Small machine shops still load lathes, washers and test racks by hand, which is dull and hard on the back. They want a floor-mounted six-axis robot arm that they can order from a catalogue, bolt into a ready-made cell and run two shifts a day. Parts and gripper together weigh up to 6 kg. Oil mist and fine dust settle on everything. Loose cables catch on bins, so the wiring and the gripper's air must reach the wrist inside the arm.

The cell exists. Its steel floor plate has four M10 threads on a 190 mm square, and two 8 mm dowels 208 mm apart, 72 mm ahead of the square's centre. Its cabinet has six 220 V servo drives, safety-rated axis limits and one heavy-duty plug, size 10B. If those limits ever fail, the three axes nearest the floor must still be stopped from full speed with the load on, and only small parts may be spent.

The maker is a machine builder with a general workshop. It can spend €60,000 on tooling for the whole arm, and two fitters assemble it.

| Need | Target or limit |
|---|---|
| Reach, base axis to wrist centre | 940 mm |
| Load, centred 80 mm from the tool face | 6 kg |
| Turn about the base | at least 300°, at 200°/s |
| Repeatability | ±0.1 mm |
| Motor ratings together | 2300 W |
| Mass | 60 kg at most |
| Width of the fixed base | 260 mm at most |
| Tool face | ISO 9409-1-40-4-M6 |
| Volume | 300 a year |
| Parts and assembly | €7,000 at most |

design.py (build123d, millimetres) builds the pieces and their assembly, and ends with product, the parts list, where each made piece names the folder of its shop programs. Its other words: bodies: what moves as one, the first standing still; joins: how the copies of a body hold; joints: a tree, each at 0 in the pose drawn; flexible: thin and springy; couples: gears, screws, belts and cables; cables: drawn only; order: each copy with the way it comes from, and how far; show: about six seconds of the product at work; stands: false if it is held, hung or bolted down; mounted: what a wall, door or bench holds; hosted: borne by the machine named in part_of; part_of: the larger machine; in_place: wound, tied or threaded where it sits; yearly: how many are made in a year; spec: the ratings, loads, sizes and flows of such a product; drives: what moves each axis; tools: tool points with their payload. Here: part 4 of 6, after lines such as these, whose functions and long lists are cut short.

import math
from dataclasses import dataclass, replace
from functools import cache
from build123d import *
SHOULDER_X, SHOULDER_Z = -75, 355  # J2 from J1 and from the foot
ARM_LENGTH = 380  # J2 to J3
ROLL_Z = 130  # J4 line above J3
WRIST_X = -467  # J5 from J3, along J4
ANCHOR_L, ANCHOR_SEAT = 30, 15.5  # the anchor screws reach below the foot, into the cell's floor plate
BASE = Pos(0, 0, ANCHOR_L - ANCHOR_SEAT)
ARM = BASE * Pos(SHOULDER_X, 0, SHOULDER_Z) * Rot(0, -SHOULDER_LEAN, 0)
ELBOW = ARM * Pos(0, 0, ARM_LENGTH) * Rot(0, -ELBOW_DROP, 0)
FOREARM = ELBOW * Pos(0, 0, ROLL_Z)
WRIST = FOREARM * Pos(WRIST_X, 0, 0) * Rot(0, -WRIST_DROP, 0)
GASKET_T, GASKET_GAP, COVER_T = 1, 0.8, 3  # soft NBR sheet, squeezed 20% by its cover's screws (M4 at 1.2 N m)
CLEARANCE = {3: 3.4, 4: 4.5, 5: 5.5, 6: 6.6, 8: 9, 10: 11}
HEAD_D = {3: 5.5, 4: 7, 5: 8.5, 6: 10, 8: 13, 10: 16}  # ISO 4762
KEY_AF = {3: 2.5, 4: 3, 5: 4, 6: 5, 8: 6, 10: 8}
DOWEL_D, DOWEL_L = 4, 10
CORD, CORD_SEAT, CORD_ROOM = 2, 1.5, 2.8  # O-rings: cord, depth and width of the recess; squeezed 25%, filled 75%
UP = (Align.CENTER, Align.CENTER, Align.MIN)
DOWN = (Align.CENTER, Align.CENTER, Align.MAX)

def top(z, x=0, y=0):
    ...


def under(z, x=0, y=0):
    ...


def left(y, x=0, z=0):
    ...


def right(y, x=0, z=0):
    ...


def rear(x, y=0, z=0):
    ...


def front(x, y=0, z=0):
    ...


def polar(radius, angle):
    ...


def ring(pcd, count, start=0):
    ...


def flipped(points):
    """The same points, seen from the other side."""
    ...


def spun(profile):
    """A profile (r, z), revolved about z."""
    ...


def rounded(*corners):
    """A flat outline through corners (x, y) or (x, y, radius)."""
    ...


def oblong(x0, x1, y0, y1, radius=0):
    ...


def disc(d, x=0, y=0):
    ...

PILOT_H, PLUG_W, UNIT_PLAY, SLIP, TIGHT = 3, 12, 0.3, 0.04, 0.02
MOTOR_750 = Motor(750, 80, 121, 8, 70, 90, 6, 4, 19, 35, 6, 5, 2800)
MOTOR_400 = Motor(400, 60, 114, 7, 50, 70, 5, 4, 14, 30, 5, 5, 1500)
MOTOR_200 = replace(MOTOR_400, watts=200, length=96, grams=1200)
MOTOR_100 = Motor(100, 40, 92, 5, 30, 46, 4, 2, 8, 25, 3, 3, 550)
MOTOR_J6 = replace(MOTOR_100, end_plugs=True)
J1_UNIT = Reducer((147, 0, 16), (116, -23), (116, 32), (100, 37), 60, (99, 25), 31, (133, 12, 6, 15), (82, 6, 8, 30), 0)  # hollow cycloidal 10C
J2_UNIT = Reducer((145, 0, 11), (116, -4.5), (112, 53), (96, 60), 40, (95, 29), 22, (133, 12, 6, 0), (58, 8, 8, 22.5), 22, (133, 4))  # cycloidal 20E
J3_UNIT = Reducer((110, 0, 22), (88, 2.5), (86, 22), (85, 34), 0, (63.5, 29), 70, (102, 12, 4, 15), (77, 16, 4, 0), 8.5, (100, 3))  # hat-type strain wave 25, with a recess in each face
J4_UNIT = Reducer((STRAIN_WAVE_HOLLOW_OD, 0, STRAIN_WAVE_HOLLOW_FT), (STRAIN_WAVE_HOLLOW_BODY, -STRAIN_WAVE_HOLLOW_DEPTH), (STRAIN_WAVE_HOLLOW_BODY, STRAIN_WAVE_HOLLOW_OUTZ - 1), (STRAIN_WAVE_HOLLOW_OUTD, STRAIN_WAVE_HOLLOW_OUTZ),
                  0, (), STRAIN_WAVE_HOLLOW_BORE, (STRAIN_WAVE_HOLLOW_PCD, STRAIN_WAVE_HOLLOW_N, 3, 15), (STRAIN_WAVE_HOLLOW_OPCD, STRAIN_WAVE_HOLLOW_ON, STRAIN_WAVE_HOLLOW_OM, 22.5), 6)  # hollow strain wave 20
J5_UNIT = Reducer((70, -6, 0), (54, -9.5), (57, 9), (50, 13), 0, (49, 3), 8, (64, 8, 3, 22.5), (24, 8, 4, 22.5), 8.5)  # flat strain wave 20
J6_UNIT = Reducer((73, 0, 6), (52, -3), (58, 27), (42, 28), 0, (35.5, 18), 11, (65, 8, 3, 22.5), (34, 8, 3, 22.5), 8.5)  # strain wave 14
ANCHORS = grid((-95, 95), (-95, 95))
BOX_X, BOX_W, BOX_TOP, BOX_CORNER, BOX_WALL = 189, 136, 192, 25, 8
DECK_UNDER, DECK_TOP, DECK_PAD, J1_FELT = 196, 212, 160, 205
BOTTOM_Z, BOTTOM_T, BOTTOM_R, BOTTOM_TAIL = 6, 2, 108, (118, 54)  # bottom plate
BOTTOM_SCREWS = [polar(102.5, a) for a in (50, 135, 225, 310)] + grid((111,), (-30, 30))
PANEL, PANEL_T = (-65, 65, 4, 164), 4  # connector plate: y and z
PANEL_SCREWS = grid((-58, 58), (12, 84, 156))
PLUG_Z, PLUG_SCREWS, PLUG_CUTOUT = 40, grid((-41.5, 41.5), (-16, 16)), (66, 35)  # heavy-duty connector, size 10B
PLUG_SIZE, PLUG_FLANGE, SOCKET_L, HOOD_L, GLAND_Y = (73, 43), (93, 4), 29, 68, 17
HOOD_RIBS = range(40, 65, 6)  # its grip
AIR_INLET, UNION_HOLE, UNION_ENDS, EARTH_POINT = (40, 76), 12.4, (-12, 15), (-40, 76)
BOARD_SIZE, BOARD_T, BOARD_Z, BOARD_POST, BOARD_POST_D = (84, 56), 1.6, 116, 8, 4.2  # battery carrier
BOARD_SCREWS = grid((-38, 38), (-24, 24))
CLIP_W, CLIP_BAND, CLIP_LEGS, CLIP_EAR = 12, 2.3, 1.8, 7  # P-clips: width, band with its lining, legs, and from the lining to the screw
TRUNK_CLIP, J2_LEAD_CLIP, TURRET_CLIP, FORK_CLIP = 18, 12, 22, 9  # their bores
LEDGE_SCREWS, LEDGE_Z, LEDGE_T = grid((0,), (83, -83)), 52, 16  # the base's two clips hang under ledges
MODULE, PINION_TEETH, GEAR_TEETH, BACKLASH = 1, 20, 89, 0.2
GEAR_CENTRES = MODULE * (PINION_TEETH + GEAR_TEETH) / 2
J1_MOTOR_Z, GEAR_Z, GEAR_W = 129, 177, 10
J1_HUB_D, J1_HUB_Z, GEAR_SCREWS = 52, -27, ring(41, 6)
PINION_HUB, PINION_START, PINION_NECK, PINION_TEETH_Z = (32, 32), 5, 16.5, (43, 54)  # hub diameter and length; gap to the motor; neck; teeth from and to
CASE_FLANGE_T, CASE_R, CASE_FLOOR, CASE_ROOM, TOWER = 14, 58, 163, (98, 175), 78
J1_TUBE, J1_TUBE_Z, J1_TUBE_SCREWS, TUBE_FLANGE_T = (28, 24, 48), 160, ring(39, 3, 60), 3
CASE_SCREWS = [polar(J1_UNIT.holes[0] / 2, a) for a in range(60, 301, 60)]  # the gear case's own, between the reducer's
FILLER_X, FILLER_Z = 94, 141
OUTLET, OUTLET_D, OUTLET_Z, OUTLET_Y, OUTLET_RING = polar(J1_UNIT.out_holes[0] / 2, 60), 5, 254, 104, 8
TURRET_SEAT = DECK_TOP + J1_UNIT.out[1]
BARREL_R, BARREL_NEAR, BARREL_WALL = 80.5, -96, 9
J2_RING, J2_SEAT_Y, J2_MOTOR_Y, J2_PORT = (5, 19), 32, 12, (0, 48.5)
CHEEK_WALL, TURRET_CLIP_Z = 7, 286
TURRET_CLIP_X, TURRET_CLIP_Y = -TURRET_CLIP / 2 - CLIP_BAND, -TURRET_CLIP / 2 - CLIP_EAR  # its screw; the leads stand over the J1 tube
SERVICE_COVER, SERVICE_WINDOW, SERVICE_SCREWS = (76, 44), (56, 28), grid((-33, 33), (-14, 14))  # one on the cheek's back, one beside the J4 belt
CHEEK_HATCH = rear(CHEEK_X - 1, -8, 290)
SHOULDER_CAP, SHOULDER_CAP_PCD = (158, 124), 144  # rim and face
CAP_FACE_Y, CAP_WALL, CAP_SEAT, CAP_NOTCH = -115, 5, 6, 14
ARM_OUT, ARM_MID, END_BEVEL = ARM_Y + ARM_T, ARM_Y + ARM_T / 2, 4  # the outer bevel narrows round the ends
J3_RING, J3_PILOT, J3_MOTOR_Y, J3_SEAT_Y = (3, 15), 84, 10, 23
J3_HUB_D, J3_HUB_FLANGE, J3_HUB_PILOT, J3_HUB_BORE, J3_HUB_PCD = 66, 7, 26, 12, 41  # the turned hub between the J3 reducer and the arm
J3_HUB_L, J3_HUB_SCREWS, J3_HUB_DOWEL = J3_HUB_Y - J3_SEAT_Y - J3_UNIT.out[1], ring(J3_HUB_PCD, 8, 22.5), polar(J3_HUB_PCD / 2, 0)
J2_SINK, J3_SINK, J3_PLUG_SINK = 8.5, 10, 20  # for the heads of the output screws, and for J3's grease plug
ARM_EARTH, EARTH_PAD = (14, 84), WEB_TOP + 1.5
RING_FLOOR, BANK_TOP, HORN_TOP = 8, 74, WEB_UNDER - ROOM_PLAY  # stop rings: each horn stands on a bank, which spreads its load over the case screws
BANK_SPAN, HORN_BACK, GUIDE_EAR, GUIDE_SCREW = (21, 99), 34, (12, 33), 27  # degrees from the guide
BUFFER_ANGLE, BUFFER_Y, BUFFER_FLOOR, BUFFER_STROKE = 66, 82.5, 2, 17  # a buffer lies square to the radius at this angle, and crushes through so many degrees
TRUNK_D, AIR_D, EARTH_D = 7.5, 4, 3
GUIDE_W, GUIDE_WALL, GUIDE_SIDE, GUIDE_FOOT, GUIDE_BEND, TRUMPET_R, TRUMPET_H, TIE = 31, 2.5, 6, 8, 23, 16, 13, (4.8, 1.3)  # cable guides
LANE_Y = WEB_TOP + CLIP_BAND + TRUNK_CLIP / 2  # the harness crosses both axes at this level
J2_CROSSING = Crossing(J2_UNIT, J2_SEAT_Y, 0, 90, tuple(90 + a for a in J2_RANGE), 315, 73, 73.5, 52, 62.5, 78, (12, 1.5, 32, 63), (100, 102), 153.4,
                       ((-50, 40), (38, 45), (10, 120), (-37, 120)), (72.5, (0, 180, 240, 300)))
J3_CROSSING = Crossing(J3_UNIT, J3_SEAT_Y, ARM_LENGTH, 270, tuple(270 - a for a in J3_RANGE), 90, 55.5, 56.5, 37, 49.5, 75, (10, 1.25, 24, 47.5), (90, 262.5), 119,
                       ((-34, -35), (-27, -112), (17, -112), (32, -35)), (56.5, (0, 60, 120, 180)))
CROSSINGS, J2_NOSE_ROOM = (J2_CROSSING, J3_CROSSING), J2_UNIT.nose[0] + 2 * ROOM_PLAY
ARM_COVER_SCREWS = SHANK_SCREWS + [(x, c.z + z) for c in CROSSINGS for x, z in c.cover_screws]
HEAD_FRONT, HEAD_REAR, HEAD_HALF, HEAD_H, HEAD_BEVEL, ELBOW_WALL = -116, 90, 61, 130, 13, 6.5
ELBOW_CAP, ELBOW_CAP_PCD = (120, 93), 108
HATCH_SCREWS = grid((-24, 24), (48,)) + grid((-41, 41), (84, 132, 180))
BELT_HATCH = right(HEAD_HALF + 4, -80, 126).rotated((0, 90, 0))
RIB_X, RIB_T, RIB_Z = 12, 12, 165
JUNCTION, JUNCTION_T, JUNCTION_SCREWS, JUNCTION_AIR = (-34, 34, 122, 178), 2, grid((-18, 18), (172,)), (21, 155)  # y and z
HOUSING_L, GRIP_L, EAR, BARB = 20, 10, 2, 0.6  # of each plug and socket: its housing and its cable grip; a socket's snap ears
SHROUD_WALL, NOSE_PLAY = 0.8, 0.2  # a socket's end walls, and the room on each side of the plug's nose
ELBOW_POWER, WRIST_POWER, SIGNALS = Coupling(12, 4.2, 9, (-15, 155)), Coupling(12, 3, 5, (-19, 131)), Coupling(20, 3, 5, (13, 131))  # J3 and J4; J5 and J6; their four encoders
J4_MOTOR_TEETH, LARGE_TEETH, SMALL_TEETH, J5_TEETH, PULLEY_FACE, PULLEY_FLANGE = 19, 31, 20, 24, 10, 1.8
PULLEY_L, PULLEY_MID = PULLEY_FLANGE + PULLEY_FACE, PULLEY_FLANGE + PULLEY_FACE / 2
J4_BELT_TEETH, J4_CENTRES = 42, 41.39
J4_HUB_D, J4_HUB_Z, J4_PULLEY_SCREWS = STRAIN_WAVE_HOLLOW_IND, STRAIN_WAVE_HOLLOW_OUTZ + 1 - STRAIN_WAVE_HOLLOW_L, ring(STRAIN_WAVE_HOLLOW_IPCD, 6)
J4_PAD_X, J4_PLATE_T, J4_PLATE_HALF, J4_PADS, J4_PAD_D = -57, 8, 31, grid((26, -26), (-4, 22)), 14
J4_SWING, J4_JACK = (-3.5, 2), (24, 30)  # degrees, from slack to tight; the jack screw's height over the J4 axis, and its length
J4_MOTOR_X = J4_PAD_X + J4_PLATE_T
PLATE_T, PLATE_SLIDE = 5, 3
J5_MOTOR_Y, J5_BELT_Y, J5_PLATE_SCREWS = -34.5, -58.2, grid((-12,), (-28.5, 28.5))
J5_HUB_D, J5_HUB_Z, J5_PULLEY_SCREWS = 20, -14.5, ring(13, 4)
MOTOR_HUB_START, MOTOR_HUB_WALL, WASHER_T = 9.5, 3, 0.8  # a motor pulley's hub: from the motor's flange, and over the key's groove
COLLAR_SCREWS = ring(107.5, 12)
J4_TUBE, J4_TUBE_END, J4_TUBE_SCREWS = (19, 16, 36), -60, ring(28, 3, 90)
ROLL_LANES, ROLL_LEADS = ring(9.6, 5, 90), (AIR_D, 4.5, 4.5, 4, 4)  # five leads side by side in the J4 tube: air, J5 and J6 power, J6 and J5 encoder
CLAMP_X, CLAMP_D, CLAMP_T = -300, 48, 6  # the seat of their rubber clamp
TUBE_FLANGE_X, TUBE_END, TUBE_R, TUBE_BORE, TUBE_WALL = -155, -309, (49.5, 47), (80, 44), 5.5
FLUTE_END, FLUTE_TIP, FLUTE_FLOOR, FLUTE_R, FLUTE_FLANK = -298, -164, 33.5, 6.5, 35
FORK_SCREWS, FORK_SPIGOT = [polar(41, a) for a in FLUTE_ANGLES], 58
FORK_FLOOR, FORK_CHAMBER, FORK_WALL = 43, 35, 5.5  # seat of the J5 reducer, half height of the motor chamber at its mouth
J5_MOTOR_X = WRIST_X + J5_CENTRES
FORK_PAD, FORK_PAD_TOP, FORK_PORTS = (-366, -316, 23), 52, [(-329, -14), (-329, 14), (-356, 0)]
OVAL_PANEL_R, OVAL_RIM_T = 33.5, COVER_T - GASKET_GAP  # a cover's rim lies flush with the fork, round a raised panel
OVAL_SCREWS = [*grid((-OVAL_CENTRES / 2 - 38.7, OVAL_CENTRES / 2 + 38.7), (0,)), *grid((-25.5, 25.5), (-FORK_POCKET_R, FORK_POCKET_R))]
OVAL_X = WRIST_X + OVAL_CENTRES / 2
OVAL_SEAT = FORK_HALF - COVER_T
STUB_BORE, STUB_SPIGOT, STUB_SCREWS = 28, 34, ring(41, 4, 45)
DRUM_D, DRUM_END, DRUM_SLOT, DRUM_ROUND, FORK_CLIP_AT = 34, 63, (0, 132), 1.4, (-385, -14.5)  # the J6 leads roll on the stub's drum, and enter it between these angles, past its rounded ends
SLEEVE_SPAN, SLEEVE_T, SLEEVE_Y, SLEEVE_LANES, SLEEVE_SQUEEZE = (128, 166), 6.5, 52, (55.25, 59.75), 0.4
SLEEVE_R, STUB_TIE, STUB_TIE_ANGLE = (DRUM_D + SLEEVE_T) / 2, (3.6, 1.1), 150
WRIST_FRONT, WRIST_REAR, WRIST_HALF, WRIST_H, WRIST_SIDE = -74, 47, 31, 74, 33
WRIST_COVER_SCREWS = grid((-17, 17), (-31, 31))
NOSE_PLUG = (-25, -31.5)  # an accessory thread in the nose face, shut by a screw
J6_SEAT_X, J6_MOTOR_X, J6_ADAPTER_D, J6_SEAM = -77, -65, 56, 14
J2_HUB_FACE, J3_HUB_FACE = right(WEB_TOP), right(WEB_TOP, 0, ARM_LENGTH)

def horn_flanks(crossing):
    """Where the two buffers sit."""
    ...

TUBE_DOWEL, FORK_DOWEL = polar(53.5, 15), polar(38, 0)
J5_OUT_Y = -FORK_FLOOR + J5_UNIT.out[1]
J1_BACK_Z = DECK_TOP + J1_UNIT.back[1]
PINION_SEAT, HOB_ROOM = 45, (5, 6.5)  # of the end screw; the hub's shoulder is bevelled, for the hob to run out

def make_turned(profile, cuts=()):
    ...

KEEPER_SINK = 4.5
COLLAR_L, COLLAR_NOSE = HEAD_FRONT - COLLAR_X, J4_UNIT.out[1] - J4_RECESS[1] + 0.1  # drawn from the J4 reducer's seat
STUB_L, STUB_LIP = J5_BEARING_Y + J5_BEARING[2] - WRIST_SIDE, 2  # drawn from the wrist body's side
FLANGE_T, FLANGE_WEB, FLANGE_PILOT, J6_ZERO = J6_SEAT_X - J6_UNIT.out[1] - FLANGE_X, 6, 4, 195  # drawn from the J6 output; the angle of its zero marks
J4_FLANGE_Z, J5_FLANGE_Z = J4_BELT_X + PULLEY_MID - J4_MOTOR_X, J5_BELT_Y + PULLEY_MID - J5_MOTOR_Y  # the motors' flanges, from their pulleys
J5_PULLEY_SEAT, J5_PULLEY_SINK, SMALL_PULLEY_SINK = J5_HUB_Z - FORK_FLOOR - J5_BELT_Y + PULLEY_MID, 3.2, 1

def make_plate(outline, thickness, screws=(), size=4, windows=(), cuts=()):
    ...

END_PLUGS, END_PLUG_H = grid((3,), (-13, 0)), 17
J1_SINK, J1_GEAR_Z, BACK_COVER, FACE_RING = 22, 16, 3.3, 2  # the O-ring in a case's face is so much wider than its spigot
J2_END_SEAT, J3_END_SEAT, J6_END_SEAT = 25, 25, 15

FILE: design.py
def make_cable_tie():
    """Round a guide's channel and the trunks that lie in it."""
    (width, thick), half, low = TIE, GUIDE_W / 2 + GUIDE_WALL, -2.2
    with BuildPart() as tie:
        with BuildSketch():
            add(oblong(-half - thick, half + thick, low - thick, TRUNK_D + thick, thick))
            add(oblong(-half, half, low, TRUNK_D), mode=Mode.SUBTRACT)
        extrude(amount=width / 2, both=True)
        with Locations((half + thick, 2)):
            Box(4, 7, width + 1, align=(Align.MIN, Align.CENTER, Align.CENTER))
    return tie.part


def make_lead_sleeve():
    """It lies round the stub's drum, with the two J6 leads in it."""
    with BuildPart() as sleeve:
        with BuildSketch(Plane.XZ):
            add(oblong(DRUM_D / 2, DRUM_D / 2 + SLEEVE_T, SLEEVE_Y, DRUM_END, 3))
            add([disc(d, SLEEVE_R, y) for d, y in zip(ROLL_LEADS[2:4], SLEEVE_LANES)], mode=Mode.SUBTRACT)
            add(oblong(SLEEVE_R - 1.5, SLEEVE_R + 1.5, *SLEEVE_LANES), mode=Mode.SUBTRACT)
        revolve(axis=Axis.Z, revolution_arc=SLEEVE_SPAN[1] - SLEEVE_SPAN[0])
    return sleeve.part


def make_stub_tie():
    """Through the drum's wall, round the sleeve and over the rim; its head lies in the bore."""
    (width, thick), inner, outer = STUB_TIE, STUB_BORE / 2 - 0.1, DRUM_D / 2 + SLEEVE_T - SLEEVE_SQUEEZE
    with BuildPart() as tie:
        with BuildSketch(Plane.XZ):
            add(oblong(inner - thick, outer + thick, SLEEVE_Y - thick, DRUM_END + thick, thick))
            add(oblong(inner, outer, SLEEVE_Y, DRUM_END), mode=Mode.SUBTRACT)
        extrude(amount=width / 2, both=True)
        with Locations((inner - thick, 0, DRUM_END - 3)):
            Box(3, width + 1, 5, align=(Align.MAX, Align.CENTER, Align.CENTER))
    return tie.part


def make_board_post():
    return make_turned([(1.5, 0), (BOARD_POST_D / 2, 0), (BOARD_POST_D / 2, PANEL_T + BOARD_POST), (1.5, PANEL_T + BOARD_POST)])


def clip_centre(bore):
    """The x and z of what a P-clip holds."""
    return -bore / 2 - CLIP_EAR, bore / 2 + CLIP_BAND


@cache
def make_p_clip(bore):
    """The screw is at the origin; the bundle runs along y."""
    with BuildPart() as clip:
        with BuildSketch(Plane.XZ):
            with Locations(clip_centre(bore)):
                Circle(bore / 2 + CLIP_BAND)
            add(oblong(clip_centre(bore)[0], 6, 0, CLIP_LEGS))
            with Locations(clip_centre(bore)):
                Circle(bore / 2, mode=Mode.SUBTRACT)
        extrude(amount=CLIP_W / 2, both=True)
        Cylinder(2.65, 2 * CLIP_LEGS, mode=Mode.SUBTRACT)
    return clip.part


def make_cable_clamp():
    return make_plate(disc(CLAMP_D + 1), CLAMP_T, windows=[disc(d, *lane) for d, lane in zip(ROLL_LEADS, ROLL_LANES)])


def make_socket():
    """The bulkhead housing on z = 0, with its insert through the plate."""
    with BuildPart() as socket:
        extrude(oblong(-PLUG_FLANGE[0] / 2, PLUG_FLANGE[0] / 2, -PLUG_SIZE[1] / 2, PLUG_SIZE[1] / 2, 4), amount=PLUG_FLANGE[1])
        extrude(oblong(-PLUG_SIZE[0] / 2 + 1, PLUG_SIZE[0] / 2 - 1, -PLUG_SIZE[1] / 2 + 1, PLUG_SIZE[1] / 2 - 1, 4), amount=SOCKET_L)
        Box(PLUG_CUTOUT[0] - 2, PLUG_CUTOUT[1] - 2, 18, align=DOWN)
        with Locations(*PLUG_SCREWS):
            Hole(CLEARANCE[4] / 2)
    return socket.part


def make_socket_levers():
    half, high = PLUG_SIZE[0] / 2, PLUG_SIZE[1] / 2
    with BuildPart() as levers:
        with BuildSketch(Plane.XZ):
            add(rounded((half - 22, 14, 4), (half + 13, 16, 4), (half + 13, 30, 4), (half - 6, 34, 6), (half - 12, 50, 4), (half - 22, 50, 4)))
        extrude(amount=high + 2.5, both=True)
        with Locations((half - 16, 0, 20), (half - 17, 0, 44)):  # heads of its pivots and of its rollers
            Cylinder(3, 2 * high + 7, rotation=(90, 0, 0))
        Box(2 * half + 20, 2 * high, 120, mode=Mode.SUBTRACT)
    return levers.part


def make_plug_hood():
    with BuildPart() as hood:
        extrude(top(SOCKET_L) * oblong(-PLUG_SIZE[0] / 2, PLUG_SIZE[0] / 2, -PLUG_SIZE[1] / 2, PLUG_SIZE[1] / 2, 4), amount=24)
        extrude(top(SOCKET_L + 24) * oblong(-PLUG_SIZE[0] / 2 + 1, PLUG_SIZE[0] / 2 - 1, -PLUG_SIZE[1] / 2 + 1, PLUG_SIZE[1] / 2 - 1, 4), amount=HOOD_L - 24, taper=2)
        with Locations(*[(0, way * (PLUG_SIZE[1] / 2 - 1 - (z - 24) * math.tan(math.radians(2))), SOCKET_L + z) for way in (-1, 1) for z in HOOD_RIBS]):
            Box(PLUG_SIZE[0] - 18, 1.2, 2)
    return hood.part


def make_plug_gland():
    with BuildPart() as gland:
        with BuildSketch(top(0), top(9)):
            RegularPolygon(14.5, 6, major_radius=False, rotation=30)
        extrude(amount=6)
        add(spun([(8, 0), (12.5, 0), (12.5, 15), (14, 15), (14, 25, 3), (8, 25)]))
        Hole(8)
    return gland.part


def make_panel_socket(coupling):
    """Its shoulder lies on z = 0, its shroud looks up, and two ears snap over the bracket."""
    (width, height), half = coupling.size, coupling.size[0] / 2
    with BuildPart() as socket:
        Box(width, height + 2, HOUSING_L / 2, align=DOWN)
        Box(width, height + 5, 1.5, align=DOWN)
        Box(width, height + 2, HOUSING_L / 2 + JUNCTION_T, align=UP)
        with BuildSketch(under(-HOUSING_L / 2)):  # cable grip
            RectangleRounded(width, height, 2)
        extrude(amount=GRIP_L, taper=3)
        with BuildSketch(Plane.XZ):
            ear, root = half + EAR, -HOUSING_L / 2
            add(rounded((half, root), (ear, root), (ear, JUNCTION_T), (ear + BARB, JUNCTION_T), (ear - 0.3, JUNCTION_T + 3), (ear - 1, JUNCTION_T + 3), (ear - 1, root + 1.5), (half, root + 1.5)))
            mirror(about=Plane.YZ)
        extrude(amount=2, both=True)
        with Locations(top(JUNCTION_T)):
            Box(width - 2 * SHROUD_WALL, height, HOUSING_L / 2, align=UP, mode=Mode.SUBTRACT)
    return socket.part


def make_trunk_plug(coupling):
    """Its nose stands on z = 0."""
    width, height = coupling.size
    with BuildPart() as plug:
        Box(width - 2 * (SHROUD_WALL + NOSE_PLAY), height - 2 * NOSE_PLAY, HOUSING_L / 2, align=UP)
        with Locations(top(HOUSING_L / 2)):
            Box(width, height + 2, HOUSING_L / 2, align=UP)
        with BuildSketch(top(HOUSING_L)):  # cable grip
            RectangleRounded(width, TRUNK_D + 3, 2)
        extrude(amount=GRIP_L, taper=3)
        with BuildSketch(rear(0, height / 2 + 1)):  # thumb latch
            add(rounded((0, 12), (0, 14), (1.5, 14), (2.5, 20), (3.5, 20), (2.5, 13), (1.5, 4), (0, 4), (0, 6), (0.8, 6), (1.3, 12)))
        extrude(amount=2, both=True)
    return plug.part


RING_TERMINAL_BARE_HOLE = 4.3  # hole in the palm
RING_TERMINAL_BARE_B = 8  # palm width
RING_TERMINAL_BARE_T = 1.6  # palm thickness
RING_TERMINAL_BARE_L = 18  # length overall
RING_TERMINAL_BARE_TUBE = 4.2  # tube diameter
RING_TERMINAL_BARE_INNER = 2.6  # tube bore
RING_TERMINAL_BARE_BARREL = 7  # tube length for the crimp
EARTH_WASHER_T = 0.5


def make_ring_terminal_bare_lug():
    end = RING_TERMINAL_BARE_L - RING_TERMINAL_BARE_B / 2
    with BuildPart() as lug:
        with BuildSketch():
            Circle(RING_TERMINAL_BARE_B / 2)
            with Locations((RING_TERMINAL_BARE_B / 4, 0)):
                Rectangle(RING_TERMINAL_BARE_B / 2 + 0.2, RING_TERMINAL_BARE_B)
            Circle(RING_TERMINAL_BARE_HOLE / 2, mode=Mode.SUBTRACT)
        extrude(amount=RING_TERMINAL_BARE_T)
        with BuildSketch(Plane.YZ.offset(RING_TERMINAL_BARE_B / 2)):  # the flat palm opens into the tube
            with Locations((0, RING_TERMINAL_BARE_T / 2)):
                RectangleRounded(RING_TERMINAL_BARE_B, RING_TERMINAL_BARE_T, 0.2 * RING_TERMINAL_BARE_T)
        with BuildSketch(Plane.YZ.offset(end - RING_TERMINAL_BARE_BARREL)):
            with Locations((0, RING_TERMINAL_BARE_TUBE / 2)):
                RectangleRounded(RING_TERMINAL_BARE_TUBE, RING_TERMINAL_BARE_TUBE, RING_TERMINAL_BARE_TUBE / 2 - 0.02)  # as good as round
        loft()
        with BuildSketch(Plane.YZ.offset(end - RING_TERMINAL_BARE_BARREL)):
            with Locations((0, RING_TERMINAL_BARE_TUBE / 2)):
                Circle(RING_TERMINAL_BARE_TUBE / 2)
        extrude(amount=RING_TERMINAL_BARE_BARREL)
        with BuildSketch(Plane.YZ.offset(end)):
            with Locations((0, RING_TERMINAL_BARE_TUBE / 2)):
                Circle(RING_TERMINAL_BARE_INNER / 2)
        extrude(amount=-RING_TERMINAL_BARE_BARREL, mode=Mode.SUBTRACT)
        with Locations((end - RING_TERMINAL_BARE_BARREL + 1.3, 0, RING_TERMINAL_BARE_TUBE)):
            Cylinder(0.8, RING_TERMINAL_BARE_TUBE, mode=Mode.SUBTRACT)  # to see that the wire is home
    return lug.part


def make_washer(thickness):
    return make_plate(disc(9), thickness, windows=[disc(4.3)])


def make_air_union():
    """A bulkhead union through the connector plate, whose inner face is z = 0."""
    with BuildPart() as union:
        with BuildSketch(top(PANEL_T)):
            RegularPolygon(7.5, 6, major_radius=False)
        extrude(amount=4)
        add(spun([(2, UNION_ENDS[0]), (6, UNION_ENDS[0], 1), (6, UNION_ENDS[1], 1), (2, UNION_ENDS[1])]))
        Hole(2)
    return union.part


def make_union_nut():
    with BuildPart() as nut:
        with BuildSketch():
            RegularPolygon(7.5, 6, major_radius=False)
            Circle(6, mode=Mode.SUBTRACT)
        extrude(amount=4)
    return nut.part


def make_air_elbow():
    """A barbed elbow; its thread points to -z, its barb to +x."""
    with BuildPart() as elbow:
        Box(7, 7, 8, align=UP)
        Cylinder(2.5, 4, align=DOWN)
        with Locations(rear(0, 0, 5)):
            Cylinder(1.5, 10, align=UP)
            Cylinder(0.9, 10, align=UP, mode=Mode.SUBTRACT)
        with Locations((0, 0, -4)):
            Cylinder(1.2, 10.5, align=UP, mode=Mode.SUBTRACT)
    return elbow.part


@cache
def make_screw(standard, size, length):
    r, tip = size / 2, min(0.12 * size, 0.6)
    head, high, flats = {"ISO4762": (HEAD_D[size] / 2, size, KEY_AF[size]), "ISO7380": (0.95 * size, 0.55 * size, KEY_AF[size] - 0.5), "ISO4026": (r, 0, r)}[standard]
    crown = [(head, 0), (head, high, 0.1 * size)] if standard == "ISO4762" else [(head, 0), (head, 0.15 * high), (0.8 * head, 0.62 * high), (0.42 * head, high)] if high else []
    with BuildPart() as screw:
        add(spun([(0, -length), (r, -length, tip), (r, 0), *crown, (0, high)]))
        with BuildSketch(top(high)):
            RegularPolygon(flats / 2, 6, major_radius=False)
        extrude(amount=-0.55 * (high or size), mode=Mode.SUBTRACT)
    return screw.part


# ---------------------------------------------------------------- places
def at(frame, face):
    return frame * face.location


def on(frame, face, points):
    return [frame * face.location * Pos(x, y) for x, y in points]


ARM_TOP = ARM * Pos(0, 0, ARM_LENGTH)
J1_SEAT = at(BASE, top(DECK_TOP))
J2_SEAT, J2_OUT = at(BASE, right(J2_SEAT_Y, SHOULDER_X, SHOULDER_Z)), at(ARM, right(J2_SEAT_Y))
J3_SEAT, J3_OUT = at(ELBOW, right(J3_SEAT_Y)), at(ARM_TOP, right(J3_SEAT_Y))
J3_HUB, J4_SEAT = at(J3_OUT, top(J3_UNIT.out[1])), at(FOREARM, front(HEAD_FRONT))
J5_SEAT, J5_OUT = at(FOREARM, right(-FORK_FLOOR, WRIST_X)), at(WRIST, right(-FORK_FLOOR))
J6_SEAT = at(WRIST, front(J6_SEAT_X))

J1_MOTOR = at(BASE, top(J1_MOTOR_Z, GEAR_CENTRES)) * Rot(0, 0, -90)
J1_ROTOR = at(BASE, top(J1_MOTOR_Z, GEAR_CENTRES)) * Rot(0, 0, 180 / PINION_TEETH)
J2_MOTOR = at(BASE, right(J2_MOTOR_Y, SHOULDER_X, SHOULDER_Z))
J3_MOTOR = at(ELBOW, right(J3_MOTOR_Y))
J4_ROTOR = at(FOREARM, front(J4_MOTOR_X, 0, -J4_CENTRES)) * Rot(0, 0, -90)
J4_MOTOR = J4_ROTOR * Rot(0, 0, -90)
J5_ROTOR = at(FOREARM, left(J5_MOTOR_Y, J5_MOTOR_X))
J5_MOTOR = J5_ROTOR * Rot(0, 0, 90)
J6_MOTOR = at(WRIST, front(J6_MOTOR_X))

J4_INPUT, J4_KEY, J5_KEY = J4_SEAT * Rot(0, 0, -90), J4_ROTOR * Rot(0, 0, 180), J5_ROTOR * Rot(0, 0, 180 / SMALL_TEETH)  # the shafts, as the belts' teeth turn them
LARGE_PULLEY, J4_MOTOR_PULLEY = at(J4_INPUT, under(J4_HUB_Z + PILOT_H)), J4_KEY * Pos(0, 0, -J4_FLANGE_Z)
J5_PULLEY, SMALL_PULLEY = at(FOREARM, right(J5_BELT_Y - PULLEY_MID, WRIST_X)), J5_KEY * Pos(0, 0, -J5_FLANGE_Z)
J4_WASHERS = on(FOREARM, rear(J4_MOTOR_X), J4_PADS)
J1_TUBE_SEAT, J4_TUBE_SEAT = at(BASE, top(TURRET_SEAT + PILOT_H)), at(J4_SEAT, top(COLLAR_L + PILOT_H))
STUB, TOOL_FLANGE = at(WRIST, right(WRIST_SIDE)), at(J6_SEAT, top(J6_UNIT.out[1]))
SHOULDER_MOUTH, ELBOW_MOUTH = at(BASE, left(BARREL_NEAR, SHOULDER_X, SHOULDER_Z)), at(ELBOW, left(BARREL_NEAR))
OVAL_SEATS = [at(FOREARM, left(-OVAL_SEAT, OVAL_X)), at(FOREARM, right(OVAL_SEAT, OVAL_X))]
PANEL_X = BOX_X + GASKET_GAP
SOCKET = at(BASE, rear(PANEL_X + PANEL_T, 0, PLUG_Z))

BOARD = at(BASE, front(PANEL_X - BOARD_POST, 0, BOARD_Z))
EARTH_LUGS = [at(BASE, front(PANEL_X, *EARTH_POINT)) * Rot(0, 0, 90), at(ARM, right(EARTH_PAD, *ARM_EARTH)) * Rot(0, 0, -90)]
SERVICE_SEATS = [at(BASE, CHEEK_HATCH), at(ELBOW, BELT_HATCH)]
JUNCTION_SEAT, UNION_X = at(ELBOW, rear(RIB_X)), RIB_X + JUNCTION_T - PANEL_T
AIR_ELBOW = at(FOREARM, under(FORK_CHAMBER, *FORK_PORTS[2]))
ARM_CLIPS = [ARM * c.clip_place for c in CROSSINGS]
BASE_CLIPS = [at(BASE, under(LEDGE_Z, x, y)) * Rot(0, 0, -math.copysign(90, y)) for x, y in LEDGE_SCREWS]
TURRET_CLIP_PLACE = at(BASE, rear(TURRET_CLIP_X, TURRET_CLIP_Y, TURRET_CLIP_Z)) * Rot(0, 0, 180)
FORK_CLIP_PLACE = at(FOREARM, right(FORK_FLOOR, *FORK_CLIP_AT)) * Rot(0, 0, -90)
J2_GUIDE, J3_GUIDE = at(BASE, right(0, SHOULDER_X, SHOULDER_Z)) * Rot(0, 0, -J2_CROSSING.angle), at(ELBOW, right(0)) * Rot(0, 0, -J3_CROSSING.angle)
GUIDES = list(zip(CROSSINGS, (J2_GUIDE, J3_GUIDE)))
J2_BUFFERS, J3_BUFFERS = ([at(place, flank) for flank in horn_flanks(c)] for c, place in GUIDES)
GREASE_PLUGS = [at(BASE, rear(FILLER_X, 0, FILLER_Z)), at(BASE, right(OUTLET_Y, OUTLET[0], OUTLET_Z)), at(J2_MOTOR, under(0)) * Pos(*J2_PORT), at(ARM, J2_HUB_FACE), at(ARM, J3_HUB_FACE.offset(-J3_PLUG_SINK))]
DOWELS = [frame * Pos(*point, z - DOWEL_L / 2) for frame, point, z in (
    (J1_SEAT, J1_UNIT.dowel, J1_UNIT.out[1]), (J2_OUT, J2_UNIT.dowel, J2_UNIT.out[1]), (J3_HUB, J3_HUB_DOWEL, J3_HUB_L),
    (J4_SEAT, TUBE_DOWEL, COLLAR_L), (at(FOREARM, front(TUBE_END)), FORK_DOWEL, 0), (J6_SEAT, J6_UNIT.dowel, J6_UNIT.out[1]))]
SUNK, RAISED = Pos(0, 0, -CORD_SEAT / 2), Pos(0, 0, CORD_SEAT / 2)


# ---------------------------------------------------------------- screws
@dataclass
class Screws:
    """The screws of one job, on one moving body; a place's z points out of the head."""
    body: str
    size: int
    length: int
    places: list
    standard: str = "ISO4762"
    finish: str = "blackened steel"

    @property
    def solid(self):
        return make_screw(self.standard, self.size, self.length)


ORANGE, BRIGHT = "#f07018 paint", "stainless steel"


def case_screws(body, seat, unit, length, finish="blackened steel"):
    return Screws(body, unit.holes[2], length, on(seat, top(unit.flange[2]), unit.case_points), finish=finish)


def ring_screws(body, place, crossing, length):
    return Screws(body, crossing.unit.holes[2], length, on(place, top(crossing.floor), crossing.ring_screws))


def short_case_screws(body, place, crossing, length):
    """The two under the horns, which hold the reducer while its stop ring goes on."""
    return Screws(body, crossing.unit.holes[2], length, on(place, top(crossing.floor - RING_FLOOR), crossing.case_points(HORN_BACK, BUFFER_ANGLE)))


def buffer_screws(body, buffers):
    return Screws(body, 3, 8, [place * Pos(0, 0, BUFFER_FLOOR) for place in buffers])


def keeper_screws(body, seat, unit, flange_t, length):
    return Screws(body, unit.keeper[1], length, on(seat, under(KEEPER_SINK - flange_t), flipped(unit.keepers)))


def guide_screws(body, place, crossing):
    return Screws(body, 4, 16, on(place, top(BANK_TOP + GUIDE_FOOT), crossing.guide_screws))


def clip_screws(body, clips, length=10):
    return Screws(body, 5, length, [clip * Pos(0, 0, CLIP_LEGS) for clip in clips])


def earth_screw(body, lug, length):
    return Screws(body, 4, length, [lug * Pos(0, 0, RING_TERMINAL_BARE_T + EARTH_WASHER_T)], finish=BRIGHT)


def motor_screws(body, place, motor, length):
    return Screws(body, motor.screw, length, on(place, under(-motor.flange), flipped(motor.holes)))


def cover_screws(body, length, places):
    return Screws(body, 4, length, places, "ISO7380", BRIGHT)


# Blackened and painted screws are class 12.9, bright ones A2. All go in with medium thread locker, but the two earth screws, which go in dry.
# Heads that bear on a casting are tightened to 260 MPa under the head at most: 18 kN on an M8, 11 on an M6.
SCREWS = {
    "Anchor screw": Screws("base", 10, ANCHOR_L, on(BASE, top(ANCHOR_SEAT), ANCHORS)),
    "J1 case screw": case_screws("base", J1_SEAT, J1_UNIT, 30),
    "Gear case screw": Screws("base", 6, 25, on(BASE, under(DECK_UNDER - CASE_FLANGE_T), CASE_SCREWS)),
    "J1 motor screw": motor_screws("base", J1_MOTOR, MOTOR_750, 20),
    "Base clip screw": clip_screws("base", BASE_CLIPS),
    "Bottom plate screw": cover_screws("base", 8, on(BASE, under(BOTTOM_Z - BOTTOM_T), flipped(BOTTOM_SCREWS))),
    "Connector plate screw": cover_screws("base", 10, on(BASE, rear(PANEL_X + PANEL_T), PANEL_SCREWS)),
    "Socket screw": cover_screws("base", 8, on(SOCKET, top(PLUG_FLANGE[1]), PLUG_SCREWS)),
    "Board screw": Screws("base", 3, 8, on(BOARD, top(BOARD_T), BOARD_SCREWS), finish=BRIGHT),
    "Earth screw": earth_screw("base", EARTH_LUGS[0], 6),
    "Pinion screw": Screws("J1 rotor", 5, 25, [J1_ROTOR * Pos(0, 0, PINION_START + PINION_SEAT)]),
    "Centre gear screw": Screws("J1 input", 4, 12, on(BASE, under(GEAR_Z + 4), GEAR_SCREWS)),
    "J1 output screw": Screws("turret", 8, 50, on(BASE, under(J1_BACK_Z + J1_SINK), J1_UNIT.out_points)),
    "J1 tube screw": Screws("turret", 3, 8, on(J1_TUBE_SEAT, top(TUBE_FLANGE_T), J1_TUBE_SCREWS)),
    "J2 case screw": ring_screws("turret", J2_GUIDE, J2_CROSSING, 45),
    "J2 short case screw": short_case_screws("turret", J2_GUIDE, J2_CROSSING, 35),
    "J2 buffer screw": buffer_screws("turret", J2_BUFFERS),
    "J2 keeper screw": keeper_screws("turret", J2_SEAT, J2_UNIT, J2_SEAT_Y - J2_RING[1], 16),
    "J2 guide screw": guide_screws("turret", J2_GUIDE, J2_CROSSING),
    "J2 motor screw": motor_screws("turret", J2_MOTOR, MOTOR_750, 16),
    "Turret clip screw": clip_screws("turret", [TURRET_CLIP_PLACE]),
    "Turret cover screw": cover_screws("turret", 10, on(SERVICE_SEATS[0], top(GASKET_GAP + COVER_T), SERVICE_SCREWS)),
    "Shoulder cap screw": Screws("turret", 4, 14, on(SHOULDER_MOUTH, top(GASKET_GAP + CAP_SEAT), ring(SHOULDER_CAP_PCD, 4)), finish=BRIGHT),
    "J2 input screw": Screws("J2 rotor", 5, 20, [J2_SEAT * Pos(0, 0, J2_END_SEAT)]),
    "J2 output screw": Screws("upper arm", 8, 25, on(ARM, J2_HUB_FACE.offset(-J2_SINK), J2_UNIT.out_points)),
    "J3 hub screw": Screws("upper arm", 4, 14, on(J3_HUB, top(J3_HUB_FLANGE), J3_UNIT.out_points)),
    "J3 output screw": Screws("upper arm", 6, 40, on(ARM, J3_HUB_FACE.offset(-J3_SINK), J3_HUB_SCREWS)),
    "Clip screw": clip_screws("upper arm", ARM_CLIPS),
    "Arm earth screw": earth_screw("upper arm", EARTH_LUGS[1], 8),
    "Arm cover screw": cover_screws("upper arm", 10, on(ARM, right(ARM_OUT + GASKET_GAP + COVER_T), flipped(ARM_COVER_SCREWS))),
    "J3 case screw": ring_screws("elbow", J3_GUIDE, J3_CROSSING, 50),
    "J3 short case screw": short_case_screws("elbow", J3_GUIDE, J3_CROSSING, 40),
    "J3 buffer screw": buffer_screws("elbow", J3_BUFFERS),
    "J3 keeper screw": keeper_screws("elbow", J3_SEAT, J3_UNIT, J3_SEAT_Y - J3_RING[1], 10),
    "J3 guide screw": guide_screws("elbow", J3_GUIDE, J3_CROSSING),
    "J3 motor screw": motor_screws("elbow", J3_MOTOR, MOTOR_400, 14),
    "Elbow cap screw": Screws("elbow", 4, 14, on(ELBOW_MOUTH, top(GASKET_GAP + CAP_SEAT), ring(ELBOW_CAP_PCD, 4)), finish=BRIGHT),
    "J4 case screw": case_screws("elbow", J4_SEAT, J4_UNIT, 14),
    "J4 motor screw": motor_screws("elbow", J4_MOTOR, MOTOR_200, 14),
    "J4 plate screw": Screws("elbow", 4, 16, [place * Pos(0, 0, WASHER_T) for place in J4_WASHERS]),
    "Jack screw": Screws("elbow", 5, J4_JACK[1], [at(FOREARM, right(J4_PLATE_HALF + J4_JACK[1], J4_PAD_X + J4_PLATE_T / 2, J4_JACK[0]))], "ISO4026"),
    "Belt cover screw": cover_screws("elbow", 10, on(SERVICE_SEATS[1], top(GASKET_GAP + COVER_T), SERVICE_SCREWS)),
    "Rear cover screw": cover_screws("elbow", 12, on(ELBOW, rear(HEAD_REAR + GASKET_GAP + COVER_T), HATCH_SCREWS)),
    "Junction screw": Screws("elbow", 4, 12, on(JUNCTION_SEAT, top(JUNCTION_T), JUNCTION_SCREWS), finish=BRIGHT),
    "J3 input screw": Screws("J3 rotor", 5, 16, [J3_SEAT * Pos(0, 0, J3_END_SEAT)]),
    "J4 pulley screw": Screws("J4 input", 3, 12, on(LARGE_PULLEY, top(PULLEY_L), J4_PULLEY_SCREWS)),
    "J4 shaft screw": Screws("J4 rotor", 5, 16, [J4_MOTOR_PULLEY * Pos(0, 0, PULLEY_L)], "ISO7380"),
    "Collar screw": Screws("forearm", 4, 16, on(J4_TUBE_SEAT, top(-4), J4_UNIT.out_points)),
    "J4 tube screw": Screws("forearm", 3, 8, on(J4_TUBE_SEAT, top(TUBE_FLANGE_T), J4_TUBE_SCREWS)),
    "Forearm screw": Screws("forearm", 4, 16, on(FOREARM, front(TUBE_FLANGE_X), COLLAR_SCREWS), finish=ORANGE),
    "Fork screw": Screws("forearm", 5, 20, on(FOREARM, rear(FLUTE_END), FORK_SCREWS), finish=ORANGE),
    "J5 case screw": Screws("forearm", 3, 12, on(J5_SEAT, under(J5_UNIT.flange[1]), J5_UNIT.case_points)),
    "J5 motor screw": motor_screws("forearm", J5_MOTOR, MOTOR_100, 10),
    "J5 plate screw": Screws("forearm", 4, 12, on(J5_ROTOR, top(PLATE_T), J5_PLATE_SCREWS)),
    "J5 shaft screw": Screws("J5 rotor", 3, 10, [SMALL_PULLEY * Pos(0, 0, PULLEY_L - SMALL_PULLEY_SINK)], "ISO7380"),
    "J5 pulley screw": Screws("J5 input", 3, 10, on(J5_PULLEY, under(J5_PULLEY_SINK), J5_PULLEY_SCREWS)),
    "Fork clip screw": clip_screws("forearm", [FORK_CLIP_PLACE], 8),
    "Left cover screw": cover_screws("forearm", 10, on(OVAL_SEATS[0], top(GASKET_GAP + OVAL_RIM_T), OVAL_SCREWS)),
    "Right cover screw": cover_screws("forearm", 10, on(OVAL_SEATS[1], top(GASKET_GAP + OVAL_RIM_T), OVAL_SCREWS)),
    "Port plug": Screws("forearm", 5, 6, on(FOREARM, top(FORK_PAD_TOP), FORK_PORTS), "ISO7380", ORANGE),
    "J5 output screw": Screws("wrist", 4, 10, on(WRIST, right(J5_OUT_Y + 4), J5_UNIT.out_points)),
    "Stub screw": Screws("wrist", 3, 16, on(STUB, top(STUB_L + STUB_LIP - 3.5), STUB_SCREWS)),
    "J6 case screw": case_screws("wrist", J6_SEAT, J6_UNIT, 16, ORANGE),
    "J6 motor screw": motor_screws("wrist", J6_MOTOR, MOTOR_100, 12),
    "Nose plug": Screws("wrist", 3, 5, on(WRIST, front(WRIST_FRONT), flipped([NOSE_PLUG])), finish=ORANGE),
    "Wrist cover screw": Screws("wrist", 3, 8, on(WRIST, rear(WRIST_REAR + GASKET_GAP + COVER_T), WRIST_COVER_SCREWS), finish=ORANGE),
    "J6 input screw": Screws("J6 rotor", 3, 8, [J6_SEAT * Pos(0, 0, J6_END_SEAT)]),
    "Flange screw": Screws("flange", 3, 12, on(TOOL_FLANGE, top(FLANGE_WEB), J6_UNIT.out_points)),
}


def screwed(job):
    return [place * SCREWS[job].solid for place in SCREWS[job].places]


# ---------------------------------------------------------------- harness
def stations(body, frame, *marks):
    """Points of a cable's way on one body, each with the cable's direction there."""
    return [(body, (frame * Pos(*point)).position, moved(frame, *way).normalized()) for point, way in marks]


def moved(frame, *step):
    return (frame * Pos(*step)).position - frame.position


def route(body, frame, radius, *corners):
    """The stations of straight runs from corner to corner, joined by bends of one radius."""
    points = [(frame * Pos(*corner)).position for corner in corners]
    ways = [(b - a).normalized() for a, b in zip(points, points[1:])]
    out = [(body, points[0], ways[0])]
    for point, before, after in zip(points[1:], ways, ways[1:]):
        turn, inward = before.get_angle(after), (after - before * after.dot(before)).normalized()
        start, count = point - before * radius * math.tan(math.radians(turn / 2)), math.ceil(turn / 46)
        out += [(body, start + (before * sine + inward * (1 - cosine)) * radius, before * cosine + inward * sine) for cosine, sine in (polar(1, turn * k / count) for k in range(count + 1))]
    out.append((body, points[-1], ways[-1]))
    return [mark for mark, following in zip(out, out[1:]) if (mark[1] - following[1]).length > 1] + out[-1:]


def beside(line, side, outward, across):
    """One lead of a bundle that doesn't twist: so far toward side, as that lies at the line's start, and so far across."""
    out, normal, last = [], Vector(side).normalized(), line[0][2]
    for body, point, way in line:
        normal, last = normal - (last + way) * (normal.dot(way) / (1 + last.dot(way))), way
        out.append((body, point + normal * outward + way.cross(normal) * across, way))
    return out


def backward(line):
    return [(body, point, -way) for body, point, way in line[::-1]]


def through_clip(body, clip, bore, sense):
    x, z = clip_centre(bore)
    return stations(body, clip, *[((x, run * sense * CLIP_W / 2, z), (0, sense, 0)) for run in (-1, 1)])


def through_guide(body, place, crossing, outward, across):
    """One lead, from the housing, up the channel and into the trumpet."""
    low = crossing.entry - GUIDE_BEND
    middle = route(body, place, GUIDE_BEND, (crossing.lane + GUIDE_BEND, 0, low), (crossing.lane, 0, low), (crossing.lane, 0, LANE_Y), (crossing.lane - GUIDE_BEND, 0, LANE_Y))
    return beside(middle, RIGHT, outward, across)


def cable(d, finish, *runs):
    return {"d": d, "finish": finish, "through": [[body, figures(point), figures(way)] for run in runs for body, point, way in run]}


def figures(vector):
    return [round(value, 3) for value in vector]


AHEAD, BACK, LEFT, RIGHT, RISING, FALLING = (-1, 0, 0), (1, 0, 0), (0, -1, 0), (0, 1, 0), (0, 0, 1), (0, 0, -1)
POWER, SIGNAL, AIR, EARTH = "orange fabric", "black fabric", "blue plastic", "green rubber"
PINS_X, LEADS_X, TRUNKS_X = PANEL_X + PANEL_T - 18, RIB_X - HOUSING_L / 2 - GRIP_L, RIB_X + JUNCTION_T + HOUSING_L + GRIP_L
LOOP_REAR, LOOP_FRONT, LOOP_Z = 146, 88, 150  # the service loops in the connector box, which let its plate stand 150 off
BIG_LEAD, MIDDLE_LEAD, SMALL_LEAD, ENCODER_LEAD = 7, 5.5, *ROLL_LEADS[2:4]
# Where each lead lies, outward and across: bunched, and flat in a guide
BUNDLE = {"J3 and J4 power": ((2.2, 3.8), (0, 7.5)), "J5 and J6 power": ((2.2, -3.8), (0, -7.5)), "encoders": ((-4.3, 0), (0, 0)), "air": ((-3.3, 5.8), (-1.7, 13.2)), "earth": ((-3.3, -5.5), (-2.2, -12.7))}
ROLL_STARTS = [(UNION_X + UNION_ENDS[0], *JUNCTION_AIR), *((LEADS_X, c.at[0] + across, c.at[1]) for c, across in ((WRIST_POWER, -3), (WRIST_POWER, 3), (SIGNALS, 3), (SIGNALS, 9)))]
TUBE_TRUNKS, TUBE_J2_POWER, TUBE_J2_ENCODER = (1.9, 0), (-6.5, 0), (-4.4, -7.7)  # in the J1 tube and the turret's clip


def service_loop(y, z, pins, inset=0):
    """Corners, from the foot of the loop back to the socket."""
    return [(LOOP_FRONT + inset, y, z), (LOOP_FRONT + inset, y, LOOP_Z - inset), (LOOP_REAR - inset, y, LOOP_Z - inset), (LOOP_REAR - inset, *pins), (PINS_X, *pins)]


def down_the_base(tube, knee, clip, bore, loop_y, pins):
    """From the J1 tube's lower end, through a clip and a service loop, to the socket."""
    _, y, z = through_clip("base", BASE.inverse() * clip, bore, 1)[0][1]
    return route("base", BASE, 28, (*tube, J1_TUBE_Z), (*tube, knee), (-60, y, z), (16, y, z), (50, loop_y, z), *service_loop(loop_y, z, pins))


def through_turret(tube):
    return stations("turret", BASE, *[((*tube, TURRET_CLIP_Z + run * CLIP_W / 2), RISING) for run in (-1, 1)])


def to_upper_arm(lead):
    """Socket, J1 tube, a loop in the turret's cheek, J2 guide, and across the J2 axis to the arm's first clip. That span is 3 longer than it needs at mid range."""
    bunched, flat = BUNDLE[lead]
    loop = route("turret", BASE, 28, (*TUBE_TRUNKS, TURRET_CLIP_Z - CLIP_W / 2), (*TUBE_TRUNKS, 338), (58, 18, 338), (58, 44, 282), (25, 52, 282))
    return (backward(beside(down_the_base(TUBE_TRUNKS, 112, BASE_CLIPS[0], TRUNK_CLIP, 50, (16, PLUG_Z)), AHEAD, bunched[0], -bunched[1])) + beside(loop, AHEAD, *bunched)
            + through_guide("turret", J2_GUIDE, J2_CROSSING, *flat) + beside(through_clip("upper arm", ARM_CLIPS[0], TRUNK_CLIP, -1), RIGHT, *bunched))


def to_junction(lead, radius, *corners):
    """On through the arm, across the J3 axis, down the J3 guide, up the duct, and round these corners to the junction bracket."""
    bunched, flat = BUNDLE[lead]
    shank = stations("upper arm", ARM, ((-24, LANE_Y - 4, 170), RISING), ((-18, LANE_Y - 4, 230), (0.1, 0, 1))) + through_clip("upper arm", ARM_CLIPS[1], TRUNK_CLIP, -1)
    guide = backward(through_guide("elbow", J3_GUIDE, J3_CROSSING, flat[0], -flat[1]))
    return to_upper_arm(lead) + beside(shank, RIGHT, *bunched) + guide + route("elbow", ELBOW, radius, Plane(ELBOW).to_local_coords(guide[-1][1]), *corners)[1:]


def from_junction(coupling, across, run, radius, *corners):
    """A motor's lead: from its place in a socket's cable grip, so far ahead, and then round these corners."""
    return route("elbow", ELBOW, radius, *((x, coupling.at[0] + across, coupling.at[1]) for x in (LEADS_X, LEADS_X - run)), *corners)


def to_j2_motor(tube, across):
    pair = down_the_base((-5.7, -2.8), 132, BASE_CLIPS[1], J2_LEAD_CLIP, -54, (-24, PLUG_Z))
    return backward(beside(pair[1:], LEFT, across, 0)) + stations("base", BASE, ((*tube, J1_TUBE_Z), RISING)) + through_turret(tube)[:1]


def through_roll(lane):
    """From its socket or union on the junction bracket, through the J4 tube to the clamp; J4 twists the 290 in between."""
    y, z = ROLL_LANES[lane]
    return (stations("elbow", ELBOW, (ROLL_STARTS[lane], AHEAD)) + stations("elbow", FOREARM, ((J4_TUBE_END + 12, y, z), AHEAD))
            + stations("forearm", FOREARM, ((CLAMP_X + 4, y, z), AHEAD), ((CLAMP_X - CLAMP_T, y, z), AHEAD)))


def spiral(body, frame, *marks):
    """Stations about the y axis, each an angle, a radius and a y. The first and the last only give the direction."""
    points = [Vector(polar(r, angle)[0], y, polar(r, angle)[1]) for angle, r, y in marks]
    return stations(body, frame, *[(here, (after - here).normalized() + (here - before).normalized()) for before, here, after in zip(points, points[1:], points[2:])])


def to_wrist(lane, level, turns, plug):
    """Under the J5 motor to the fork's clip, then one loose turn round the stub's drum to its sleeve. J5 winds 72 of it on and off; the loop gives that at a radius of 19 and more."""
    axis, outer, inner, y = FOREARM * Pos(WRIST_X, 0, 0), 31, SLEEVE_R, SLEEVE_LANES[level]
    x, clip_y, z = FORK_CLIP_AT[0] - WRIST_X, FORK_FLOOR + clip_centre(FORK_CLIP)[1] - 2 + 4.25 * level, FORK_CLIP_AT[1] + clip_centre(FORK_CLIP)[0]
    return (through_roll(lane) + stations("forearm", axis, ((131, 6 + 5 * level, -23.5 + level / 2), (-1, 0.5, -0.3)), ((109 + 3 * level, 28 + 3 * level, z), (-0.4, 1, 0)), ((x + CLIP_W / 2, clip_y, z), AHEAD), ((x - CLIP_W / 2, clip_y, z), AHEAD))
            + route("forearm", axis, outer, (0, y, -outer), (-outer, y, -outer), (-outer, y, outer), (0, y, outer))[:-1] + route("forearm", axis, (outer + inner) / 2, (0, y, outer), (60, y, outer), (60, y, -inner), (0, y, -inner))
            + spiral("wrist", WRIST, *((angle, SLEEVE_R, y) for angle in range(SLEEVE_SPAN[0] + 80, SLEEVE_SPAN[0] - 1, -20)), *turns) + route("wrist", WRIST, 14, (24, 23, -plug[1]), (38, 23, -plug[1]), (38, plug[0] + PLUG_W / 2, -plug[1])))


# From the sleeve, in through the drum's slot, down the stub's bore, and round in the gap beside the J6 motor
J6_POWER_TURNS = [(106, 19.4, 54.8), (81, 17.4, 53.5), (53, 14.4, 51.1), (3, 10.8, 45.8), (-48, 10.7, 33.1), (-102, 13.5, 24.1), (-148, 21.2, 22.6), (-181, 26.3, 23), (-218, 28.2, 22.7), (-263, 23.5, 22), (-302, 19, 23)]
J6_ENCODER_TURNS = [(105, 19.9, 59.7), (80, 18.3, 59), (49, 15.2, 56.5), (-3, 11.2, 50.7), (-47, 10.6, 41.8), (-88, 11.2, 31.4), (-154, 16.9, 23.3), (-196, 21.4, 22.3), (-233, 21.3, 22.7), (-273, 16.5, 23), (-327, 8, 23.5)]
J1_PLUG_X, J1_PLUG_Y, J2_PLUG_X = GEAR_CENTRES + PLUG_W / 2, -44.5, -30
J3_PLUGS = [(33.5, J3_MOTOR_Y + z + PLUG_W / 2, 0) for z in MOTOR_400.plugs]
J4_PLUGS = [(J4_MOTOR_X - z, -33.5, ROLL_Z - J4_CENTRES) for z in MOTOR_200.plugs]
HARNESS = [
    *[cable(d, "black rubber", stations("base", BASE, ((PANEL_X + PANEL_T + SOCKET_L + HOOD_L, y, PLUG_Z), BACK), ((330, y, PLUG_Z), BACK), ((460, y - 35, d / 2), (1, -0.6, 0)))) for d, y in ((16, -GLAND_Y), (14, GLAND_Y))],

    cable(BIG_LEAD, POWER, backward(route("base", BASE, 22, (J1_PLUG_X, J1_PLUG_Y, J1_MOTOR_Z + MOTOR_750.plugs[0]), *service_loop(J1_PLUG_Y, J1_MOTOR_Z + MOTOR_750.plugs[0], (-12, PLUG_Z))))),
    cable(ENCODER_LEAD, SIGNAL, backward(route("base", BASE, 20, (J1_PLUG_X, J1_PLUG_Y, J1_MOTOR_Z + MOTOR_750.plugs[1]), *service_loop(J1_PLUG_Y, J1_MOTOR_Z + MOTOR_750.plugs[1], (-5, PLUG_Z - 8), 7)))),
    cable(BIG_LEAD, POWER, to_j2_motor(TUBE_J2_POWER, -2.1), route("turret", BASE, 21, (*TUBE_J2_POWER, 292), (*TUBE_J2_POWER, 305), (J2_PLUG_X, J2_MOTOR_Y + MOTOR_750.plugs[0], 334), (J2_PLUG_X, J2_MOTOR_Y + MOTOR_750.plugs[0], SHOULDER_Z - PLUG_W / 2))),
    cable(ENCODER_LEAD, SIGNAL, to_j2_motor(TUBE_J2_ENCODER, 3.6), route("turret", BASE, 20, (*TUBE_J2_ENCODER, 292), (*TUBE_J2_ENCODER, 305), (-10, -40, 322), (-16, -46, SHOULDER_Z), (J2_PLUG_X, -80, SHOULDER_Z), (J2_PLUG_X, J2_MOTOR_Y + MOTOR_750.plugs[1] + PLUG_W / 2, SHOULDER_Z))),
    cable(TRUNK_D, POWER, to_junction("J3 and J4 power", 23, (-7.5, 48, 113), (72, 42, 122), (72, *ELBOW_POWER.at), (TRUNKS_X, *ELBOW_POWER.at))),
    cable(TRUNK_D, POWER, to_junction("J5 and J6 power", 23, (7.5, 50, 96), (70, 38, 94), (70, *WRIST_POWER.at), (TRUNKS_X, *WRIST_POWER.at))),
    cable(TRUNK_D, SIGNAL, to_junction("encoders", 23, (0, 49, 105), (68, 48, 100), (68, *SIGNALS.at), (TRUNKS_X, *SIGNALS.at))),
    cable(AIR_D, AIR, stations("base", BASE, ((PANEL_X + UNION_ENDS[0], *AIR_INLET), AHEAD), ((152, 42, 77), (-1, 0, 0.1)), ((135, 35, 98), (0, -0.2, 1))), to_junction("air", 15, (-13, 49, 124), (46, 47, 130), (46, *JUNCTION_AIR), (UNION_X + UNION_ENDS[1], *JUNCTION_AIR))[4:]),
    cable(EARTH_D, EARTH, to_upper_arm("earth"), stations("upper arm", ARM, ((-2, 116, 121), BACK)), stations("upper arm", EARTH_LUGS[1], ((21, 0, 2.1), AHEAD), ((14, 0, 2.1), AHEAD))),
    cable(AIR_D, AIR, through_roll(0), stations("forearm", FOREARM, ((FORK_PORTS[2][0] + 10, 0, FORK_CHAMBER - 5), (-1, 0, 0.1)))),
    cable(MIDDLE_LEAD, POWER, from_junction(ELBOW_POWER, 4, 28, 17, (-36, -42, 130), (-30, -37, 45), (37, -22, 45), (33.5, -22, 0), J3_PLUGS[0])),
    cable(ENCODER_LEAD, SIGNAL, from_junction(SIGNALS, -3, 18, 12.5, (-18, -44, 151), (10, -39, 52), (46, -28, 52), (40, -28, 11), (34, -62, 11), (33.5, -76, 0), J3_PLUGS[1])),
    cable(MIDDLE_LEAD, POWER, from_junction(ELBOW_POWER, -4, 18, 17, (-27, -49, 140), (-25, *J4_PLUGS[0][1:]), Vector(J4_PLUGS[0]) - (PLUG_W / 2, 0, 0))),
    cable(ENCODER_LEAD, SIGNAL, from_junction(SIGNALS, -9, 15, 12.5, (-15, -42, 145), (J4_PLUGS[1][0], J4_PLUGS[1][1], 112), Vector(J4_PLUGS[1]) + (0, 0, PLUG_W / 2))),
    cable(SMALL_LEAD, POWER, through_roll(1)[:-1], route("forearm", FOREARM, 14, (CLAMP_X - CLAMP_T, *ROLL_LANES[1]), (-314, *ROLL_LANES[1]), (-333, -10, 23), (J5_MOTOR_X, -10, 23), (J5_MOTOR_X, J5_MOTOR_Y - MOTOR_100.plugs[0] - PLUG_W / 2, 23))),
    cable(ENCODER_LEAD, SIGNAL, through_roll(4), stations("forearm", FOREARM, ((-340, 16, 22.6), (-1, 0.6, 0.1)), ((J5_MOTOR_X, J5_MOTOR_Y - MOTOR_100.plugs[1] - PLUG_W / 2, 22.6), (-0.3, 1, 0)))),
    cable(SMALL_LEAD, "orange rubber", to_wrist(2, 0, J6_POWER_TURNS, END_PLUGS[0])),
    cable(ENCODER_LEAD, "black rubber", to_wrist(3, 1, J6_ENCODER_TURNS, END_PLUGS[1])),
    cable(3, "red rubber", stations("base", BASE, ((PANEL_X - BOARD_POST - BOARD_T, 0, BOARD_Z - 22), AHEAD), ((160, 0, 72), FALLING), ((PINS_X, 2, 50), BACK))),
    cable(EARTH_D, EARTH, stations("base", BASE, ((PANEL_X - 2.3, EARTH_POINT[0], EARTH_POINT[1] - 14), FALLING), ((176, -42, 50), AHEAD), ((163, -38, 38), (0, 0.5, -1)), ((PINS_X, -30, 27), BACK))),
]


# ---------------------------------------------------------------- words for the product
def copies(name, count=1):
    return [f"{name}-{k + 1}" for k in range(count)]


def screws(job):
    return copies(job, len(SCREWS[job].places))


SERVOS = {"J1": (MOTOR_750, 1), "J2": (MOTOR_750, 2), "J3": (MOTOR_400, 1), "J4": (MOTOR_200, 1), "J5": (MOTOR_100, 1), "J6": (MOTOR_J6, 1)}


def servo(joint, parts=("Stator", "Brake", "Encoder", "Rotor")):
    motor, copy = SERVOS[joint]
    return [f"{part} {motor.label}-{copy}" for part in parts]


def housed(joint):
    return servo(joint)[:3]


def rotor(joint):
    return servo(joint)[3]


def reducer(joint):
    return [f"{joint} reducer {part}-1" for part in ("case", "output", "input")]


def made(folder, material, finish):
    return {"folder": folder, "material": material, "finish": finish}


def bought(name, finish, grams, *tapped_holes):
    return {"bought": name, "finish": finish, "grams": grams, **({"threads": [t for holes in tapped_holes for t in holes]} if tapped_holes else {})}
